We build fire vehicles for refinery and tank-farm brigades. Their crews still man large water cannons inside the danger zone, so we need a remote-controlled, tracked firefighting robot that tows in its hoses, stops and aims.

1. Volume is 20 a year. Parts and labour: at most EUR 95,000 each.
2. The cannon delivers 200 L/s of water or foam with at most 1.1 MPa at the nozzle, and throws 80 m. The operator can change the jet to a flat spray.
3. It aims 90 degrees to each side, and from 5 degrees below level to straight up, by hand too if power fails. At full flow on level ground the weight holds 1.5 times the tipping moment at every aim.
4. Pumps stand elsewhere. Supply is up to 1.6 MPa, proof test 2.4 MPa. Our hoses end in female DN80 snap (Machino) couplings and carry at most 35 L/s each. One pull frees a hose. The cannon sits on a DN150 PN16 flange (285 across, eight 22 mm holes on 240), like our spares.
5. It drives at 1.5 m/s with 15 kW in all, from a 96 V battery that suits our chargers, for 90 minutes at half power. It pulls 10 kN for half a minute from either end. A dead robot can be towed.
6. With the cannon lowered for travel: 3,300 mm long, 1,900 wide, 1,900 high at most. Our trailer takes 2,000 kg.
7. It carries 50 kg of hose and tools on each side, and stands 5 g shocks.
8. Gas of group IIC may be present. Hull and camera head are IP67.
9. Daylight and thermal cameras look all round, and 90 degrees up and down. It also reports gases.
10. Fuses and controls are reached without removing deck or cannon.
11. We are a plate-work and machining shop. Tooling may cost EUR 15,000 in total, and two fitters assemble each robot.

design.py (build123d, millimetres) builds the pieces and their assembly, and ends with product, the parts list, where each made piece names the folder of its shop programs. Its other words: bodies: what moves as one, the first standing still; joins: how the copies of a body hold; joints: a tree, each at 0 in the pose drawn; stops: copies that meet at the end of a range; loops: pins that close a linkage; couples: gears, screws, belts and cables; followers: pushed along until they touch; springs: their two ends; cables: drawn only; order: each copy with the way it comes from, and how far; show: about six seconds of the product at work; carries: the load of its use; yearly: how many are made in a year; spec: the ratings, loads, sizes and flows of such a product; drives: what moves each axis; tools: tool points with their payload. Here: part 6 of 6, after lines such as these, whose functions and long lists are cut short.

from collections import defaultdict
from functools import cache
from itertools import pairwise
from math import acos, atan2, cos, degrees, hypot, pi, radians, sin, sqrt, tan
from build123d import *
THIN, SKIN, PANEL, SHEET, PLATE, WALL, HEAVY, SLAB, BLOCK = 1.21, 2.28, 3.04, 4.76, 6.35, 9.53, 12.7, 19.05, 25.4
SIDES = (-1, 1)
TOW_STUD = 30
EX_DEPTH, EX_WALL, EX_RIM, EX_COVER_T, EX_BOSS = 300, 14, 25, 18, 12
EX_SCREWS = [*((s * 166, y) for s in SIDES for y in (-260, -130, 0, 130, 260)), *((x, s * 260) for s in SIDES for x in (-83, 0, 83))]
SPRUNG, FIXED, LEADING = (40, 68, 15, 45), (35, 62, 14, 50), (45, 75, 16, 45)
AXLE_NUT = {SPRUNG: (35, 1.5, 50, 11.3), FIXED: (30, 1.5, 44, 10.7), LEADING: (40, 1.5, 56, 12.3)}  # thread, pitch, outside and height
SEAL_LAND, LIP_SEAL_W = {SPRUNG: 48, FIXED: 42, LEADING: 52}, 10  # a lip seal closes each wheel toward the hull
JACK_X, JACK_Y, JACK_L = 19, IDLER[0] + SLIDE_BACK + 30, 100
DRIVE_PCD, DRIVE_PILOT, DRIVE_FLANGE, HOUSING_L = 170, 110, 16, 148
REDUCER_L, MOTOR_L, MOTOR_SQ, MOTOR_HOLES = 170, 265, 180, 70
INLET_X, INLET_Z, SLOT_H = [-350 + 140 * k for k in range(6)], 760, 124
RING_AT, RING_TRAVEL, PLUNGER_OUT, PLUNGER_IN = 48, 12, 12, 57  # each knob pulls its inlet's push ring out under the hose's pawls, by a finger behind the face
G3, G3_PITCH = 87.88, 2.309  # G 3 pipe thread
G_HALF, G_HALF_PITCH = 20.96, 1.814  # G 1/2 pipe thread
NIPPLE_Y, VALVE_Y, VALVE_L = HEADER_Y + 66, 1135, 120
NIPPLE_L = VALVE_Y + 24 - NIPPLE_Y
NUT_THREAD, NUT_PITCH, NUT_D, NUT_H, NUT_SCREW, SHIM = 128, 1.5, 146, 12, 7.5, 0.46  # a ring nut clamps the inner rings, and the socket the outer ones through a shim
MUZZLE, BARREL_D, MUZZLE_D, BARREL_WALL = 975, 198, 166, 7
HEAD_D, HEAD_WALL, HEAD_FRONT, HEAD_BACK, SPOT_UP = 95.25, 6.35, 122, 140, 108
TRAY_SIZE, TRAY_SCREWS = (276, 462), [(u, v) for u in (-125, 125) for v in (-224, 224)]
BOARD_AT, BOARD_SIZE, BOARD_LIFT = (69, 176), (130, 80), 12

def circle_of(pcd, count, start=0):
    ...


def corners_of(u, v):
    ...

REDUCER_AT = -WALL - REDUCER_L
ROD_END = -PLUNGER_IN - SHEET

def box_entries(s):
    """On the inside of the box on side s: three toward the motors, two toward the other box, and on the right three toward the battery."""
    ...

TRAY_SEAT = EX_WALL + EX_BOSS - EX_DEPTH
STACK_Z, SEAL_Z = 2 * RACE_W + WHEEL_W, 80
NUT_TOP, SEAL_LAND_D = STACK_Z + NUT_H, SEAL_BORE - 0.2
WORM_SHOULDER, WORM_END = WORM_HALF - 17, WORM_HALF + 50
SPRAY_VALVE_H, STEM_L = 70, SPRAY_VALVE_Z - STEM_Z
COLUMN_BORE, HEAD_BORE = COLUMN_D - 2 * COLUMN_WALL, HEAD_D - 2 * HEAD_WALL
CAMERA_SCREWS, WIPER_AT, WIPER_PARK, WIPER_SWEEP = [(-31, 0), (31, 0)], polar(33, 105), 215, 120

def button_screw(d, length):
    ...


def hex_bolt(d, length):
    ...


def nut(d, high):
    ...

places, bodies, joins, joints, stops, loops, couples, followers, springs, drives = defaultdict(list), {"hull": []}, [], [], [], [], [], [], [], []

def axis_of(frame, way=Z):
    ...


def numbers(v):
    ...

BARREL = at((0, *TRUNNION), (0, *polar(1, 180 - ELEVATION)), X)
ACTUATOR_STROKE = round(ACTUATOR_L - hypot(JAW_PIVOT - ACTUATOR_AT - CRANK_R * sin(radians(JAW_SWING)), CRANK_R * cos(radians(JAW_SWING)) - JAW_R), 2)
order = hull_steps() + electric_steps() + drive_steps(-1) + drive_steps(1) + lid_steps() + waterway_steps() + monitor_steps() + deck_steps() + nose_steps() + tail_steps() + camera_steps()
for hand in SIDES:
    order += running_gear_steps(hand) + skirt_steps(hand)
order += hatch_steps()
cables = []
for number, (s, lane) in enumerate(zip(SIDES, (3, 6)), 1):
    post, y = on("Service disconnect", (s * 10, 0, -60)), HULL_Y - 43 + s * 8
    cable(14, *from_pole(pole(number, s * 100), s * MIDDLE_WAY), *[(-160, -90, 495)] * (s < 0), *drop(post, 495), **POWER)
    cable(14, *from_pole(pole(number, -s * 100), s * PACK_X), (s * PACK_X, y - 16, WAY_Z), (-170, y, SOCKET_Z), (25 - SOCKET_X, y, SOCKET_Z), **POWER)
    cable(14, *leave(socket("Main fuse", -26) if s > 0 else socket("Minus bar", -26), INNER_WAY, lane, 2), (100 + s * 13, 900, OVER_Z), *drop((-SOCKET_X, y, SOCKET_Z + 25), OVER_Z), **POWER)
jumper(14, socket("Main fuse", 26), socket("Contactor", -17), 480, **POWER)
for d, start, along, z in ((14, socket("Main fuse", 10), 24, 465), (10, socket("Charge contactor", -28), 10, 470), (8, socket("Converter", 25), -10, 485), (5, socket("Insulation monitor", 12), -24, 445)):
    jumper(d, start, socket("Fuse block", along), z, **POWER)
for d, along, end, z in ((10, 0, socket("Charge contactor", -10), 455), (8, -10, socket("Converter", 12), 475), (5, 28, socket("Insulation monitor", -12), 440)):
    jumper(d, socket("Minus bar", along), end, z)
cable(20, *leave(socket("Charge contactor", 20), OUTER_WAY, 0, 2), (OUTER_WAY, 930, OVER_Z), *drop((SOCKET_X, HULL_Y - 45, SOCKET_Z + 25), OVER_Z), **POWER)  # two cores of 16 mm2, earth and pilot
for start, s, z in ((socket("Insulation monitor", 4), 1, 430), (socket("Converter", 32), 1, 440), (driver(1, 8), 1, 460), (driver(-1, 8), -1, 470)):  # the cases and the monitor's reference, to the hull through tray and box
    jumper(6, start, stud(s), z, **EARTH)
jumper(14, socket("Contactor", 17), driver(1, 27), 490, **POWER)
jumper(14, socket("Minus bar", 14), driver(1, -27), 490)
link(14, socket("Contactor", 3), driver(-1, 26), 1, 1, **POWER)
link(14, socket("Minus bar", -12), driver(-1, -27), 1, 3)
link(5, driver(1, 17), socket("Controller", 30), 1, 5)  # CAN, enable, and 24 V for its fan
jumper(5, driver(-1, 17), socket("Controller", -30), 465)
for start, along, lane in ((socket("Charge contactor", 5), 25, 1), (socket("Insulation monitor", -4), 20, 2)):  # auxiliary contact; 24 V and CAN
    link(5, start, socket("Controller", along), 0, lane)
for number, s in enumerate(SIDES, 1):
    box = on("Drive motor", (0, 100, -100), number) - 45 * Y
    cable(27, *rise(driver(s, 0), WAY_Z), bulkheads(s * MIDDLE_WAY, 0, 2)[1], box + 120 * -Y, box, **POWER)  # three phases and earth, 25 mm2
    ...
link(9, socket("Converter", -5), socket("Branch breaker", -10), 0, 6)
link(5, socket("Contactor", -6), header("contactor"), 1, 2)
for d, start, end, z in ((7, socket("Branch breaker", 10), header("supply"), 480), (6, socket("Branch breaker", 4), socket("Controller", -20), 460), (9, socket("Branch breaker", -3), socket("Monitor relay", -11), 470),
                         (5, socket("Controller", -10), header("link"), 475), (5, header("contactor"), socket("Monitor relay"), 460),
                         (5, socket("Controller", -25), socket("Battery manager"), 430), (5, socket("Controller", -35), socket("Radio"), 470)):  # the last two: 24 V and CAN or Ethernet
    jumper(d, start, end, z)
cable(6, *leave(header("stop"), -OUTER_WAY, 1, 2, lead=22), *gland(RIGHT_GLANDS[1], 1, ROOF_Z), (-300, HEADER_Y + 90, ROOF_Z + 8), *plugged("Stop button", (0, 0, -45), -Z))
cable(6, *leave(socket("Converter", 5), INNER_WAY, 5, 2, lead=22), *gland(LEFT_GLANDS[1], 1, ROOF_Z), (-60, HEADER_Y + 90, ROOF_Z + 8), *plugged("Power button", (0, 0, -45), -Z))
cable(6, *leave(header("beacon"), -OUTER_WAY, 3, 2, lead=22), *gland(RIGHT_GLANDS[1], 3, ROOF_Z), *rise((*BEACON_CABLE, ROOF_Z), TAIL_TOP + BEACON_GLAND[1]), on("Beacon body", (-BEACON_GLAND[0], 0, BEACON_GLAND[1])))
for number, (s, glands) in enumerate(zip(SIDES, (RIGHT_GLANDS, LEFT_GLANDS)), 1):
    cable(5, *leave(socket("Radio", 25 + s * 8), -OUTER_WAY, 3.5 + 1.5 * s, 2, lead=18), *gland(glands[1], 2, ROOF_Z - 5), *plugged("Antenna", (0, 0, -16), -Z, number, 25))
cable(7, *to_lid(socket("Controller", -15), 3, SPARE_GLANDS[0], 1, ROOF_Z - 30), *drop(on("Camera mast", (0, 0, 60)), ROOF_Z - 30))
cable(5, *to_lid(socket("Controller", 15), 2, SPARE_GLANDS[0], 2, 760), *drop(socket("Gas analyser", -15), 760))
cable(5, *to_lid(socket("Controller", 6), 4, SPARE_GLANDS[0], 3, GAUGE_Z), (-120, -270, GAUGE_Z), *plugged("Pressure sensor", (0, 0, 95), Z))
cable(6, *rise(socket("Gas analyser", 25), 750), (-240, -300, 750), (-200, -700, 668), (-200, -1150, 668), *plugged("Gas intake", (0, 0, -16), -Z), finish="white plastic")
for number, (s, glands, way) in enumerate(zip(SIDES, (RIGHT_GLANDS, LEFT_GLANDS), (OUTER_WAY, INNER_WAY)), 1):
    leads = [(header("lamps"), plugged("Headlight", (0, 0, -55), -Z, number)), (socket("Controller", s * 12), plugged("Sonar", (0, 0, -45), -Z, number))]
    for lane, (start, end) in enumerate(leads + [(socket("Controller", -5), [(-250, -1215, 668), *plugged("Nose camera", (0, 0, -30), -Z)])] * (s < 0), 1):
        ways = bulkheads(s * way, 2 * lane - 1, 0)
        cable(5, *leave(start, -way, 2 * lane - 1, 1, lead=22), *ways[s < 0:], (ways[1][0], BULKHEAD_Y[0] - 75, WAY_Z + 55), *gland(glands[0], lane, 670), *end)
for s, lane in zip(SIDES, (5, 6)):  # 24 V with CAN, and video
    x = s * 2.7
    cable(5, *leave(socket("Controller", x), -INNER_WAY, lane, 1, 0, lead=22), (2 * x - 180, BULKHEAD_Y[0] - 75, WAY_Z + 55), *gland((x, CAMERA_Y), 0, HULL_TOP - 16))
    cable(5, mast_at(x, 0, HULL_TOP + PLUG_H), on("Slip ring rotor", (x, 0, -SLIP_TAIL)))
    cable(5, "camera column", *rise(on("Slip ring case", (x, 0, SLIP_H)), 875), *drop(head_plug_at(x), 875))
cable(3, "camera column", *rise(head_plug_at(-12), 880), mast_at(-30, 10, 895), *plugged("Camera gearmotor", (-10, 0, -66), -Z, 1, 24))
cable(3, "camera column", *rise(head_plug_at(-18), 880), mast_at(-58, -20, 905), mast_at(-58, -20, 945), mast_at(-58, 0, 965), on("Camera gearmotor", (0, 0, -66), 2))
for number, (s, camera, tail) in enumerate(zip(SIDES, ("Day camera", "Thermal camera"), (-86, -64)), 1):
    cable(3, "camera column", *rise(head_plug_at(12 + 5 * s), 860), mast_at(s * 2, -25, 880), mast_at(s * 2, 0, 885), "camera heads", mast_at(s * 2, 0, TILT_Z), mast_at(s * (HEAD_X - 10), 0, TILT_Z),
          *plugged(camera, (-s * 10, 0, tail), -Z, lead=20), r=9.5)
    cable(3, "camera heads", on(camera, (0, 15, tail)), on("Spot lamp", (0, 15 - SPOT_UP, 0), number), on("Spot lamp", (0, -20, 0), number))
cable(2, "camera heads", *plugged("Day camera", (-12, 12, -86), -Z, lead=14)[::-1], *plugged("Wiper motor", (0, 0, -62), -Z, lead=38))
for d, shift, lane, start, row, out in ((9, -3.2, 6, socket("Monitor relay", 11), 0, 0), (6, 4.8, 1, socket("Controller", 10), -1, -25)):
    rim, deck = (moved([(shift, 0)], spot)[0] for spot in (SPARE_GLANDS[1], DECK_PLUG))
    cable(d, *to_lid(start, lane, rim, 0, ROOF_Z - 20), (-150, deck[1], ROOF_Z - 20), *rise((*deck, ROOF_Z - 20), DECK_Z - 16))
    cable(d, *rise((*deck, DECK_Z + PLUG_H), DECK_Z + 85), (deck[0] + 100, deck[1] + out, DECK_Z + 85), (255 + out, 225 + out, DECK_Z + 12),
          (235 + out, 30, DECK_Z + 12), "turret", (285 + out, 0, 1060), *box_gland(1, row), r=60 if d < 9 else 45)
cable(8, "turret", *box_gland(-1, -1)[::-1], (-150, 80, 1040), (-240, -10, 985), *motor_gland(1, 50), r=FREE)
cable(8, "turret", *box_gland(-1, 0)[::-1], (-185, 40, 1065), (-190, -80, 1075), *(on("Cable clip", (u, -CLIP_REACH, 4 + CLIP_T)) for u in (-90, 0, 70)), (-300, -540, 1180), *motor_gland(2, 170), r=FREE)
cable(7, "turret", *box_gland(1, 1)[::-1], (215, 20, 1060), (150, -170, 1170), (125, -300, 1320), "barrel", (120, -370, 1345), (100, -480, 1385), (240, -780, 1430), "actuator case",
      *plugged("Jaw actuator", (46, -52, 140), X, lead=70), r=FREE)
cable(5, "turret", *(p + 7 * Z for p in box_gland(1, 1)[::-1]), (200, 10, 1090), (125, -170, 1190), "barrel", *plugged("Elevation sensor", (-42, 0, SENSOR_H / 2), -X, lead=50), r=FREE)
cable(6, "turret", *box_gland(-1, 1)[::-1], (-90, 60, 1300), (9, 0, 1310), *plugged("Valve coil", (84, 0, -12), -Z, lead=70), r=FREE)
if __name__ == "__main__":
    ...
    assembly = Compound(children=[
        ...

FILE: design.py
        *[place * hex_bolt(10, 25) for place in places["Hex bolt M10x25"]],  # Hex bolt M10x25
        *[place * hex_bolt(10, 20) for place in places["Hex bolt M10x20"]],  # Hex bolt M10x20
        *[place * hex_bolt(12, JACK_L) for place in places["Hex bolt M12x100"]],  # Hex bolt M12x100
        *[place * nut(12, 10.8) for place in places["Nut M12"]],  # Nut M12
        *[place * button_screw(10, 12) for place in places["Button screw M10x12"]],  # Button screw M10x12
    ])

ORANGE, RED, BLACK, STEEL = "#f27a0c paint", "#f0451c paint", "black paint", "stainless steel"
S355, S235, DC01, SS304, AL6061, A356 = "structural steel S355", "mild steel S235", "steel DC01", "stainless steel 304", "aluminium 6061-T6", "aluminium A356"


def made(material, finish, *names):
    return {name: {"folder": name.lower().replace(" ", "_"), "material": material, "finish": finish} for name in names}


def bought(what, finish, material, grams, *threads, **more):
    return {"bought": what, "finish": finish, "material": material, "grams": grams, **({"threads": list(threads)} if threads else {}), **more}


def thread(male, d, pitch, start, end, spot=(0, 0)):
    return {"male": male, "d": d, "pitch": pitch, "from": [*numbers(spot), start], "to": [*numbers(spot), end]}


def box_threads(s):
    entries = [{"male": False, "d": 50, "pitch": 1.5, "from": numbers(entry.origin), "to": numbers(entry.offset(-EX_WALL).origin)} for entry in box_entries(s)]
    return [*entries, *(thread(False, 10, 1.5, EX_RIM, EX_RIM - 21, spot) for spot in EX_SCREWS), *(thread(False, 6, 1, TRAY_SEAT, TRAY_SEAT - EX_BOSS, spot) for spot in TRAY_SCREWS)]


MOTOR = "flameproof servo motor 96 V 7.5 kW 3000 rpm with 24 V fan, spring brake with a release lever for a Bowden cable, and encoder"
REDUCER = "planetary reducer 40:1, 1800 N m, splined hollow output ISO 14 8 x 42 x 48"
DAMPER = "coil-over oil damper, 420 between spherical eyes, stroke 40, spring 280 N/mm set to 2.5 kN"
GEARMOTOR = "flameproof geared motor 24 V 120 W 66 rpm 12 N m with multi-turn absolute encoder, hollow output 14"
ACTUATOR = "flameproof self-locking screw actuator 24 V 120 W 7000 N 7 mm/s with end switches and bushed eyes"
CAMERA_MOTOR = "geared motor 24 V 4 W 10 rpm 2 N m with multi-turn absolute encoder, 37 across"
SLIP_RING = "capsule slip ring with gold contacts for 24 V 4 A, CAN and HD video, 22 across, with flange and driving pin"
BEACON, MAST_UNIT = "flameproof sounder beacon 24 V 10 W with plug", "flameproof surround-view mast with four cameras 24 V 8 W, with plug"
HEADLIGHT, SPOT, SONAR = "flameproof LED headlight 24 V 20 W", "flameproof LED spot lamp 24 V 6 W", "intrinsically safe ultrasonic distance sensor M30 24 V 1 W"
TOW, GAS_SPRING, SOLENOID = "swivel hoist ring M20, 2 t", "gas spring 10/22, stroke 150, 235 to 385 between eyes, 500 N", "flameproof solenoid valve G 1/2 24 V 10 W"
TAPER, RACE = "tapered roller bearing 32011, 55 x 90 x 23", "sealed crossed roller bearing RE13015 UU, 130 x 160 x 15"
THRUST = "sealed angular contact ball bearing 7004 B 2RS, 20 x 42 x 12"
BALL_RACES = (("Wheel bearing", "6008", SPRUNG, (70, 125)), ("Roller bearing", "6007", FIXED, (55, 100)), ("Idler bearing", "6009", LEADING, (90, 155)), ("Pan bearing", "stainless 6007", FIXED, (55, 100)))
INLET, BRAKE_RELEASE = "fire hose snap coupling (Machino) DN80, male with push ring, on G 3", "twist-lock pull handle M22 for two Bowden cables, stroke 20, with boot"
EX_BOX = "flameproof enclosure Ex d IIC, cast aluminium, 370 x 560 x 325, with {} entries M50 x 1.5"
WIPER_MOTOR, WIPER_ARM = "geared wiper motor 24 V 1 W 30 rpm 0.1 N m with end switches and a sealed M6 bush", "wiper arm 50 long with its blade"

pieces = {
    **made(S355, BLACK, "Hull side", "Hull floor", "Bulkhead", "Hull top", "Monitor seat", "Camera stand", "Jack block", "Jack pad", "Roller bracket", "Idler slide", "Swing arm", "Arm hub", "Tow pad", "Skirt bracket",
           "Wall rib", "Pivot pin", "Damper stud", "Road axle", "Roller axle", "Idler axle", "Road wheel", "Idler", "Track roller", "Wheel cap", "Drive housing"),
    **made(S235, BLACK, "Bow plate", "Stern plate", "Floor bar", "Deck post", "Nose post", "Cover post", "Side rail"),
    **made(S235, "zinc steel", "Road spacer", "Roller spacer", "Idler spacer", "Hub washer", "Control tray", "Power tray", "Brow strip", "Shoulder strip", "Pod strip"),
    **made("aluminium 5052-H32", BLACK, "Chamber lid", "Service lid", "Gland lid"),
    **made("steel C45", BLACK, "Sprocket", "Sprocket hub"),
    **made("alloy steel 42CrMo4", "nickel", "Sprocket shaft"),
    **made("foam", "black rubber", "Lid gasket", "Service gasket"),  # closed-cell EPDM
    **made("rubber EPDM", "black rubber", "Flange gasket"),
    **made(S235, ORANGE, "Cross rail", "Deck rail", "Fore deck", "Aft deck", "Deck hatch", "Mast hatch", "Deck front", "Nose camera bracket", "Basket block"),
    **made(DC01, ORANGE, "Left pod", "Right pod", "Pod cap", "Nose tray", "Nose face", "Side panel", "Tail shell", "Tail brow", "Tail face", "Tail front", "Button plate", "Basket wall", "Basket floor", "Basket rib",
           "Basket tab", "Seam strip", "Tail channel", "Channel end"),
    **made(S235, "white paint", "Skirt"),
    **made(SS304, STEEL, "Louvre panel", "Header", "Header end", "Header foot", "Main pipe", "Pipe stub", "Riser", "Riser base", "Riser flange", "Inlet nipple", "Flow vane", "Keyed vane", "Eye pin", "Spray tube",
           "Tail cover", "Release finger", "Cranked finger", "Release rail", "Plunger rod", "Knob stem", "Release spring", "Swivel nut", "Swivel shim",
           "Camera base", "Pan spindle", "Column foot", "Camera column", "Column cap", "Camera pinion", "Pan motor plate", "Motor pillar", "Tilt motor plate", "Tilt shaft", "Head boss",
           "Day head tube", "Thermal head tube", "Day bezel", "Thermal bezel", "Head back"),
    **made("phosphor bronze", "bronze", "Arm bush", "Tilt sleeve", "Camera gear"),
    **made("stainless steel 420", STEEL, "Crank pin", "Post pin"),
    **made(AL6061, "aluminium", "Spray stem"),
    **made(AL6061, RED, "Pedestal flange", "Pedestal", "Swivel spigot", "Swivel socket", "Worm cap", "Motor adapter", "Outlet neck", "Nozzle", "Air sleeve", "Muzzle collar", "Actuator post", "Strut lug", "Sensor stem"),
    **made(SS304, RED, "Jaw", "Jaw cheek", "Jaw crossbar"),
    **made("alloy steel 42CrMo4", RED, "Jaw arm", "Jaw drive arm"),
    **made(A356, RED, "Worm housing", "Riser elbow", "Barrel elbow", "Loop bend", "Barrel"),
    **made(S235, RED, "Strut foot", "Strut fin", "Box foot", "Box plate"),
    **made(S355, RED, "Jaw crank"),
    **made("FR4", "green", "Output board"),
    "Track": bought("rubber track 280 x 72 x 82 on steel links, antistatic", "#2a2a2d rubber", "rubber", 135000),
    "Drive motor": bought(MOTOR, "dark grey paint", "steel", 28000),
    "Drive rotor": bought(MOTOR, "steel", "steel", 8000),
    "Reducer case": bought(REDUCER, "#2f5d9e paint", "steel", 23000, *(thread(False, 10, 1.5, -WALL, -WALL - 20, c) for c in circle_of(DRIVE_PCD, 8, 22.5)),
                           *(thread(False, 12, 1.75, REDUCER_AT, REDUCER_AT + 22, c) for c in corners_of(MOTOR_HOLES, MOTOR_HOLES))),
    "Reducer output": bought(REDUCER, "steel", "steel", 1650),
    "Reducer input": bought(REDUCER, "steel", "steel", 640),
    "Taper cone": bought(TAPER, "steel", "steel", 350),
    "Taper cup": bought(TAPER, "steel", "steel", 210),
    "Shaft seal": bought("double lip shaft seal 65 x 90 x 10", "black rubber", "rubber NBR", 50),
    "Shaft nut": bought("self-locking shaft nut M50 x 1.5", "steel", "steel", 160, thread(False, 50, 1.5, 0, 12.6)),
    **{name: bought(f"self-locking shaft nut M{d} x {pitch}", "steel", "steel", grams, thread(False, d, pitch, 0, high))
       for name, grams, (d, pitch, _, high) in (("Road nut", 80, AXLE_NUT[SPRUNG]), ("Roller nut", 55, AXLE_NUT[FIXED]), ("Idler nut", 105, AXLE_NUT[LEADING]))},
    **{f"{name} seal": bought(f"double lip shaft seal {SEAL_LAND[size]} x {size[1]} x {LIP_SEAL_W}", "black rubber", "rubber NBR", grams)
       for name, size, grams in (("Road", SPRUNG, 27), ("Roller", FIXED, 24), ("Idler", LEADING, 33), ("Pan", FIXED, 24))},
    "Pivot seal": bought("sealing ring G 40 x 47 x 4", "black rubber", "rubber NBR", 5),
    "Pivot washer": bought("hardened support washer DIN 988 S 40 x 50", "steel", "steel", 14),
    "Grease nipple": bought("grease nipple DIN 71412 A M6", "zinc steel", "steel", 3, thread(True, 6, 1, 0, -5.5)),
    "Worm": bought("case-hardened and ground worm shaft of a gear set 66:1, module 2.5, 100 between centres", "steel", "steel", 1100, thread(False, 6, 1, -WORM_END, 16 - WORM_END)),
    "Worm wheel": bought("throated worm wheel CuSn12Ni of a gear set 66:1, module 2.5, bore 130 with keyway", "bronze", "phosphor bronze", 2050),
    "Wheel key": bought("parallel key DIN 6885 A 8 x 7 x 28", STEEL, STEEL, 12),
    "Damper tube": bought(DAMPER, BLACK, "steel", 1450),
    "Damper rod": bought(DAMPER, "chrome", "steel", 650),
    "Damper spring": bought(DAMPER, BLACK, "spring steel", 1750),
    "Tow ring base": bought(TOW, BLACK, "steel", 700, thread(True, 20, 2.5, 0, -TOW_STUD)),
    "Tow ring": bought(TOW, "#d8232f paint", "steel", 950),
    "Headlight": bought(HEADLIGHT, STEEL, STEEL, 700, thread(True, 76, 1.5, 0, -20)),
    "Lamp lens": bought(HEADLIGHT, "#30302c plastic", "glass", 20),
    "Headlight nut": bought("ring nut M76 x 1.5", STEEL, STEEL, 100, thread(False, 76, 1.5, 0, 8)),
    "Sonar": bought(SONAR, "black plastic", "PBT", 90, thread(True, 30, 1.5, 0, -44)),
    "Sonar face": bought(SONAR, "white plastic", "PBT", 3),
    "Sonar nut": bought("ring nut M30 x 1.5", STEEL, STEEL, 22, thread(False, 30, 1.5, 0, 6)),
    "Nose camera": bought("intrinsically safe driving camera M22 24 V 2 W", "black plastic", "aluminium", 45, thread(True, 22, 1, 0, -29)),
    "Panel nut": bought("ring nut M22 x 1", STEEL, STEEL, 12, thread(False, 22, 1, 0, 6)),
    "Gas intake": bought("flame-arresting sample port M12", "brass", "brass", 25, thread(True, 12, 1.75, 0, -15)),
    "Hull breather": bought("flameproof breather M25 x 1.5 with membrane, IP67", STEEL, STEEL, 120, thread(True, 25, 1.5, 0, -11)),
    "Guide bush": bought("flanged polymer plain bush 10 x 12 x 6", "dark grey plastic", "PA6", 0.5),
    "Brake release": bought(BRAKE_RELEASE, BLACK, STEEL, 170, thread(True, 22, 1, 0, -20)),
    "Brake handle": bought(BRAKE_RELEASE, BLACK, STEEL, 190),
    "Release knob": bought("pull knob 30 with M6 stud", STEEL, STEEL, 62, thread(True, 6, 1, 0, -10)),
    "Hose inlet": bought(INLET, "#d9a514 anodised", "aluminium", 820, thread(True, G3, G3_PITCH, -5, -25)),
    "Push ring": bought(INLET, "#d9a514 anodised", "aluminium", 140),
    "Stop button": bought("flameproof emergency stop switch 22 mm, 24 V 6 A, with plug", "#c8202a plastic", "PA6", 90, thread(True, 22, 1, 0, -20)),
    "Power button": bought("flameproof latching push switch 22 mm, 24 V 6 A, with plug", "black plastic", "PA6", 70, thread(True, 22, 1, 0, -20)),
    "Charging socket": bought("flameproof charging socket with cap and pilot contact, 120 V 60 A", STEEL, STEEL, 1100, thread(True, 50, 1.5, 0, -25)),
    "Isolator": bought("flameproof two-pole battery isolator switch 120 V 400 A, lockable", STEEL, STEEL, 1400, thread(True, 50, 1.5, 0, -25)),
    "Service disconnect": bought("flameproof service disconnect plug 150 V with a fuse of 315 A", ORANGE, "aluminium", 900, thread(True, 50, 1.5, 0, -25)),
    **{name: bought(EX_BOX.format(len(box_entries(s))), "grey paint", "aluminium", 27500, *box_threads(s)) for name, s in (("Control box", -1), ("Power box", 1))},
    "Box cover": bought("ribbed cover with a spigot, of a flameproof enclosure Ex d IIC, 370 x 560", "grey paint", "aluminium", 11500),
    "Line bushing": bought("flameproof line bushing M50 x 1.5, cables cast in resin", "nickel", "brass", 175, thread(True, 50, 1.5, 0, -EX_WALL)),
    "Socket nut": bought("ring nut M50 x 1.5", STEEL, STEEL, 85, thread(False, 50, 1.5, 0, 8)),
    "Antenna": bought("whip antenna 1.4 GHz on a raked foot, with N plug", "black plastic", "PA6", 260, thread(True, 20, 2.5, 0, -15)),
    "Beacon body": bought(BEACON, "white paint", "aluminium", 2200),
    "Beacon lens": bought(BEACON, "#d81c34 plastic", "PC", 250),
    "Beacon crown": bought(BEACON, "white plastic", "PC", 60),
    "Beacon horn": bought(BEACON, "#d81c34 plastic", "ABS", 220),
    "Camera mast": bought(MAST_UNIT, BLACK, "aluminium", 4200),
    "Mast lens": bought(MAST_UNIT, "grey plastic", "glass", 30),
    "Cable gland": bought("flameproof cable gland M25 x 1.5, with a seal for two or three cables", "nickel", "brass", 110, thread(True, 25, 1.5, 0, -11)),
    "Gland nut": bought("ring nut M25 x 1.5", "nickel", "brass", 22, thread(False, 25, 1.5, 0, 6)),
    "Bulkhead plug": bought("flameproof plug and socket M25 x 1.5 for two cables, 24 V 25 A and data", "nickel", "brass", 190, thread(True, 25, 1.5, 0, -15)),
    "Cable clip": bought("P-clip 8 with a long tab for M8", STEEL, STEEL, 12),
    "Battery module": bought("flameproof LiFePO4 battery module 48 V 200 Ah 400 A with covered terminals, protection board and thermistors", "#33485e paint", "steel", 105000),
    "Servo driver": bought("servo driver 96 V 100 A, 200 A peak, CAN, with heat sink and fan 24 V 5 W", "aluminium", "aluminium", 3400),
    "Contactor": bought("contactor 120 V 400 A with precharge, coil 24 V", "black plastic", "PA6", 600),
    "Main fuse": bought("fuse 250 A 150 V in its holder", "white plastic", "PA6", 300),
    "Fuse block": bought("fuse block 150 V with fuses of 15 A and 50 A", "grey plastic", "PA6", 300),
    "Minus bar": bought("covered and insulated minus bar 150 V 400 A", "grey plastic", "PA6", 350),
    "Insulation monitor": bought("insulation monitor for floating packs to 150 V, 24 V 2 W, CAN", "grey plastic", "PA6", 110),
    "Charge contactor": bought("two-pole contactor 120 V 80 A, coil 12 V from the charger's pilot", "black plastic", "PA6", 420),
    "Branch breaker": bought("electronic circuit breaker 24 V with five branches: 20 A, 6 A, 6 A, 2 A and 2 A", "grey plastic", "PA6", 220),
    "Monitor relay": bought("power relay 24 V 30 A, coil 0.1 A", "black plastic", "PA6", 90),
    "Bulkhead grommet": bought("push-in cable bush for a hole of 50", "black rubber", "rubber EPDM", 6),
    **{name: bought("push-in cable sleeve for a hole of 11", "black rubber", "rubber EPDM", 0.3) for name in ("Shaft grommet", "Cable grommet")},
    "Pipe coupling": bought("axially restrained pipe clamp coupling 139.7 with two lock bolts and an EPDM sleeve, 32 bar", STEEL, STEEL, 4300),
    "Converter": bought("isolating DC converter 96 V to 24 V 30 A", "aluminium", "aluminium", 1300),
    "Battery manager": bought("battery management master 24 V, CAN", "grey plastic", "aluminium", 450),
    "Controller": bought("vehicle controller 24 V with attitude sensor, CAN, outputs limited to 3 A, and barriers for the sensors", "dark grey paint", "aluminium", 900),
    "Radio": bought("video and data radio 24 V 20 W", "aluminium", "aluminium", 520),
    "Gas analyser": bought("flameproof gas analyser for 14 gases with pump and flame-arresting vent, 24 V 6 W", "#d9a514 paint", "aluminium", 3200),
    "Board spacer": bought("hexagon spacer M3 x 12, male and female", "brass", "brass", 2.5, thread(True, 3, 0.5, 0, -6), thread(False, 3, 0.5, BOARD_LIFT, BOARD_LIFT - 8)),
    "Check valve": bought("in-line check valve G 3, PN25", RED, STEEL, 3600, thread(False, G3, G3_PITCH, 0, 24), thread(False, G3, G3_PITCH, VALVE_L, VALVE_L - 28)),
    "Swivel bearing inner ring": bought(RACE, "steel", "steel", 330),
    "Swivel bearing outer ring": bought(RACE, "steel", "steel", 390),
    **{f"{name} seal": {"bought": f"ORING {size}", "material": "rubber EPDM"} for name, size in (("Swivel", "119x4"), ("Nozzle", "144.5x3"), ("Column", "130x3"), ("Head", "80x2"), ("Spindle", "21.5x2"), ("Boss", "16.5x2"))},
    "Axis gearmotor": bought(GEARMOTOR, BLACK, "steel", 3400),
    "Elevation sensor": bought("flameproof inclinometer 24 V 1 W, CAN", BLACK, "aluminium", 130),
    "Gearmotor output": bought(GEARMOTOR, "steel", "steel", 130),
    "Handwheel": bought("spoked handwheel DIN 950, 125", BLACK, "aluminium", 200),
    "Gas spring tube": bought(GAS_SPRING, BLACK, "steel", 260),
    "Gas spring rod": bought(GAS_SPRING, "blackened steel", "steel", 150),
    "Junction box": bought("flameproof junction box with three 24 V 15 A motor drivers, CAN", BLACK, "aluminium", 1900),
    "Spray valve": bought(SOLENOID, STEEL, STEEL, 900, thread(False, G_HALF, G_HALF_PITCH, 0, 16), thread(False, G_HALF, G_HALF_PITCH, SPRAY_VALVE_H, SPRAY_VALVE_H - 16)),
    "Valve coil": bought(SOLENOID, "black plastic", "PA6", 400),
    "Spray head": bought("water curtain nozzle G 1/2", BLACK, "aluminium", 220, thread(False, G_HALF, G_HALF_PITCH, 0, 16)),
    "Jaw actuator": bought(ACTUATOR, BLACK, "aluminium", 2800),
    "Actuator rod": bought(ACTUATOR, STEEL, STEEL, 400),
    "Camera gearmotor": bought(CAMERA_MOTOR, "steel", "steel", 220, *(thread(False, 3, 0.5, 0, -7, (s * 14, 0)) for s in SIDES)),
    "Camera motor shaft": bought(CAMERA_MOTOR, "steel", "steel", 8),
    "Slip ring case": bought(SLIP_RING, "aluminium", "aluminium", 25),
    "Slip ring rotor": bought(SLIP_RING, STEEL, STEEL, 20),
    "Camera driver": bought("pan and tilt driver with video switch, 24 V 2 A", "aluminium", "aluminium", 70),
    "Drain valve": bought("automatic drain valve G 1/2, shuts at 0.5 bar", STEEL, STEEL, 120, thread(True, G_HALF, G_HALF_PITCH, 0, -10)),
    "Pressure sensor": bought("flameproof pressure transmitter G 1/2, 0 to 25 bar, 24 V 0.5 W", STEEL, STEEL, 280, thread(True, G_HALF, G_HALF_PITCH, 0, -10)),
    "Day window": bought("toughened glass window 46 x 5", "#1c1f22 plastic", "glass", 21),
    "Thermal window": bought("germanium window 46 x 5", "#6b6258 plastic", "glass", 44),
    "Day camera": bought("zoom camera 1080p 24 V 5 W", "black plastic", "aluminium", 260),
    "Thermal camera": bought("thermal camera 24 V 3 W", "black plastic", "aluminium", 180),
    "Wiper motor": bought(WIPER_MOTOR, "steel", "steel", 28, thread(True, 6, 1, -14, 8)),
    "Wiper spindle": bought(WIPER_MOTOR, STEEL, STEEL, 2.5),
    "Wiper": bought(WIPER_ARM, BLACK, STEEL, 8),
    "Wiper blade": bought(WIPER_ARM, "black rubber", "rubber EPDM", 0.2),
    "Spot lamp": bought(SPOT, STEEL, STEEL, 450, {"male": True, "d": 10, "pitch": 1, "from": [0, HEAD_D / 2 - SPOT_UP + 7, 0], "to": [0, HEAD_D / 2 - SPOT_UP - 7, 0]}),
    "Spot lens": bought(SPOT, "#30302c plastic", "glass", 20),
    **{f"{name} {part} ring": bought(f"sealed ball bearing {number} 2RS, {bore} x {outside} x {width}", "steel", "steel", grams)
       for name, number, (bore, outside, width, _), masses in BALL_RACES for part, grams in zip(("inner", "outer"), masses)},
    **{f"Worm bearing {part} ring": bought(THRUST, "steel", "steel", grams) for part, grams in (("inner", 25), ("outer", 45))},
    **{f"Circlip {d}": bought(f"circlip DIN 471 {d}", "blackened steel", "spring steel", grams, flexible=True) for d, grams in ((25, 2), (35, 4), (40, 6), (48, 8))},
    "E-clip 8": {"bought": "DIN6799 8", "flexible": True},
    "Dowel 12x30": {"bought": "ISO2338 12x30"},
    "Wide washer M6": bought("washer ISO 7093 M6", STEEL, STEEL, 3),
}
pieces["Jack block"]["threads"] = [{"male": False, "d": 12, "pitch": 1.75, "from": [BLOCK / 2, 0, JACK_X], "to": [-BLOCK / 2, 0, JACK_X]}]
pieces["Inlet nipple"]["threads"] = [thread(True, G3, G3_PITCH, NIPPLE_L - 25, NIPPLE_L)]
pieces["Spray stem"]["threads"] = [thread(True, G_HALF, G_HALF_PITCH, STEM_L + 3, STEM_L + 14)]
pieces["Spray tube"]["threads"] = [thread(True, G_HALF, G_HALF_PITCH, -3, -14), thread(True, G_HALF, G_HALF_PITCH, 75, 86)]
pieces["Swivel nut"]["threads"] = [thread(False, NUT_THREAD, NUT_PITCH, 0, NUT_H)]
pieces["Pedestal"]["threads"] = pieces["Swivel spigot"]["threads"] = [thread(True, NUT_THREAD, NUT_PITCH, NUT_TOP, STACK_Z + 2)]
pieces["Plunger rod"]["threads"] = [thread(False, 6, 1, ROD_END, ROD_END - 13)]
pieces["Knob stem"]["threads"] = [thread(True, 6, 1, ROD_END - 10, -PLUNGER_IN - 3), thread(False, 6, 1, PLUNGER_OUT, PLUNGER_OUT - 12)]
pieces["Day head tube"]["threads"] = pieces["Thermal head tube"]["threads"] = [{"male": False, "d": 10, "pitch": 1, "from": [0, HEAD_D / 2, 20], "to": [0, HEAD_BORE / 2, 20]}]
STANDARDS = {"Cap screw": "ISO4762", "Button screw": "ISO7380", "Hex bolt": "ISO4017", "Set screw": "ISO4026", "Nut": "ISO4032", "Thin nut": "ISO4035", "Lock nut": "ISO7040", "Washer": "ISO7089", "Clinch nut": "CLINCH"}
pieces |= {name: {"bought": f"{STANDARDS[name.rpartition(' ')[0]]} {name.rpartition(' ')[2]}"} for name in places if name not in pieces}

product = {
    "name": "Tracked firefighting robot with a foam and water monitor",
    "yearly": 20,
    "pieces": pieces,
    "bodies": bodies,
    "joins": joins,
    "joints": joints,
    "stops": stops,
    "loops": loops,
    "couples": couples,
    "followers": followers,
    "springs": springs,
    "drives": drives,
    "cables": cables,
    "order": order,
    "tools": [{"on": "Barrel-1", "at": numbers((BARREL * Pos(Z=MUZZLE)).position), "payload_kg": 3}],
    "show": [{"move": {"left track": 360, "right track": 360}, "seconds": 1.5, "steady": True},
             {"move": {"slew": 50, "elevation": 25, "camera pan": 25, "camera tilt": 30}, "seconds": 1.5},
             {"move": {"jaw actuator": ACTUATOR_STROKE, "wiper": WIPER_SWEEP}, "seconds": 1},
             {"move": {"slew": -50, "elevation": -10, "camera pan": -25, "camera tilt": 15, "wiper": 0}, "seconds": 2},
             {"move": {"slew": 0, "elevation": 0, "jaw actuator": 0, "camera pan": 0, "camera tilt": 0}, "seconds": 1}],
    "carries": [{"on": [copy], "newtons": 500} for copy in ("Basket floor-1", "Basket floor-2")],  # rolled hose and tools
    "spec": {
        "grams": 2000000,
        "size": [2875, 1700, 2030],
        "volts": 96, "watts": 15000, "ip": 67,  # hull, camera head and bought units; the covers are open to spray
        "flows": [{"of": "water", "bar": 12, "in": [x, VALVE_Y + VALVE_L + 110, INLET_Z], "out": numbers((BARREL * Pos(Z=MUZZLE - 20)).position), "bore": 65} for x in INLET_X[::5]],
        "loads": [{"in": "Header-1", "bar": 16}, {"on": "Nozzle-1", "newtons": 8900, "way": numbers(-axis_of(BARREL))},  # the jet's reaction with 10 bar at the tip
                  *({"on": f"Tow ring-{k}", "newtons": 10000, "way": [0, s, 0]} for k, s in ((1, -1), (3, 1)))],
    },
}
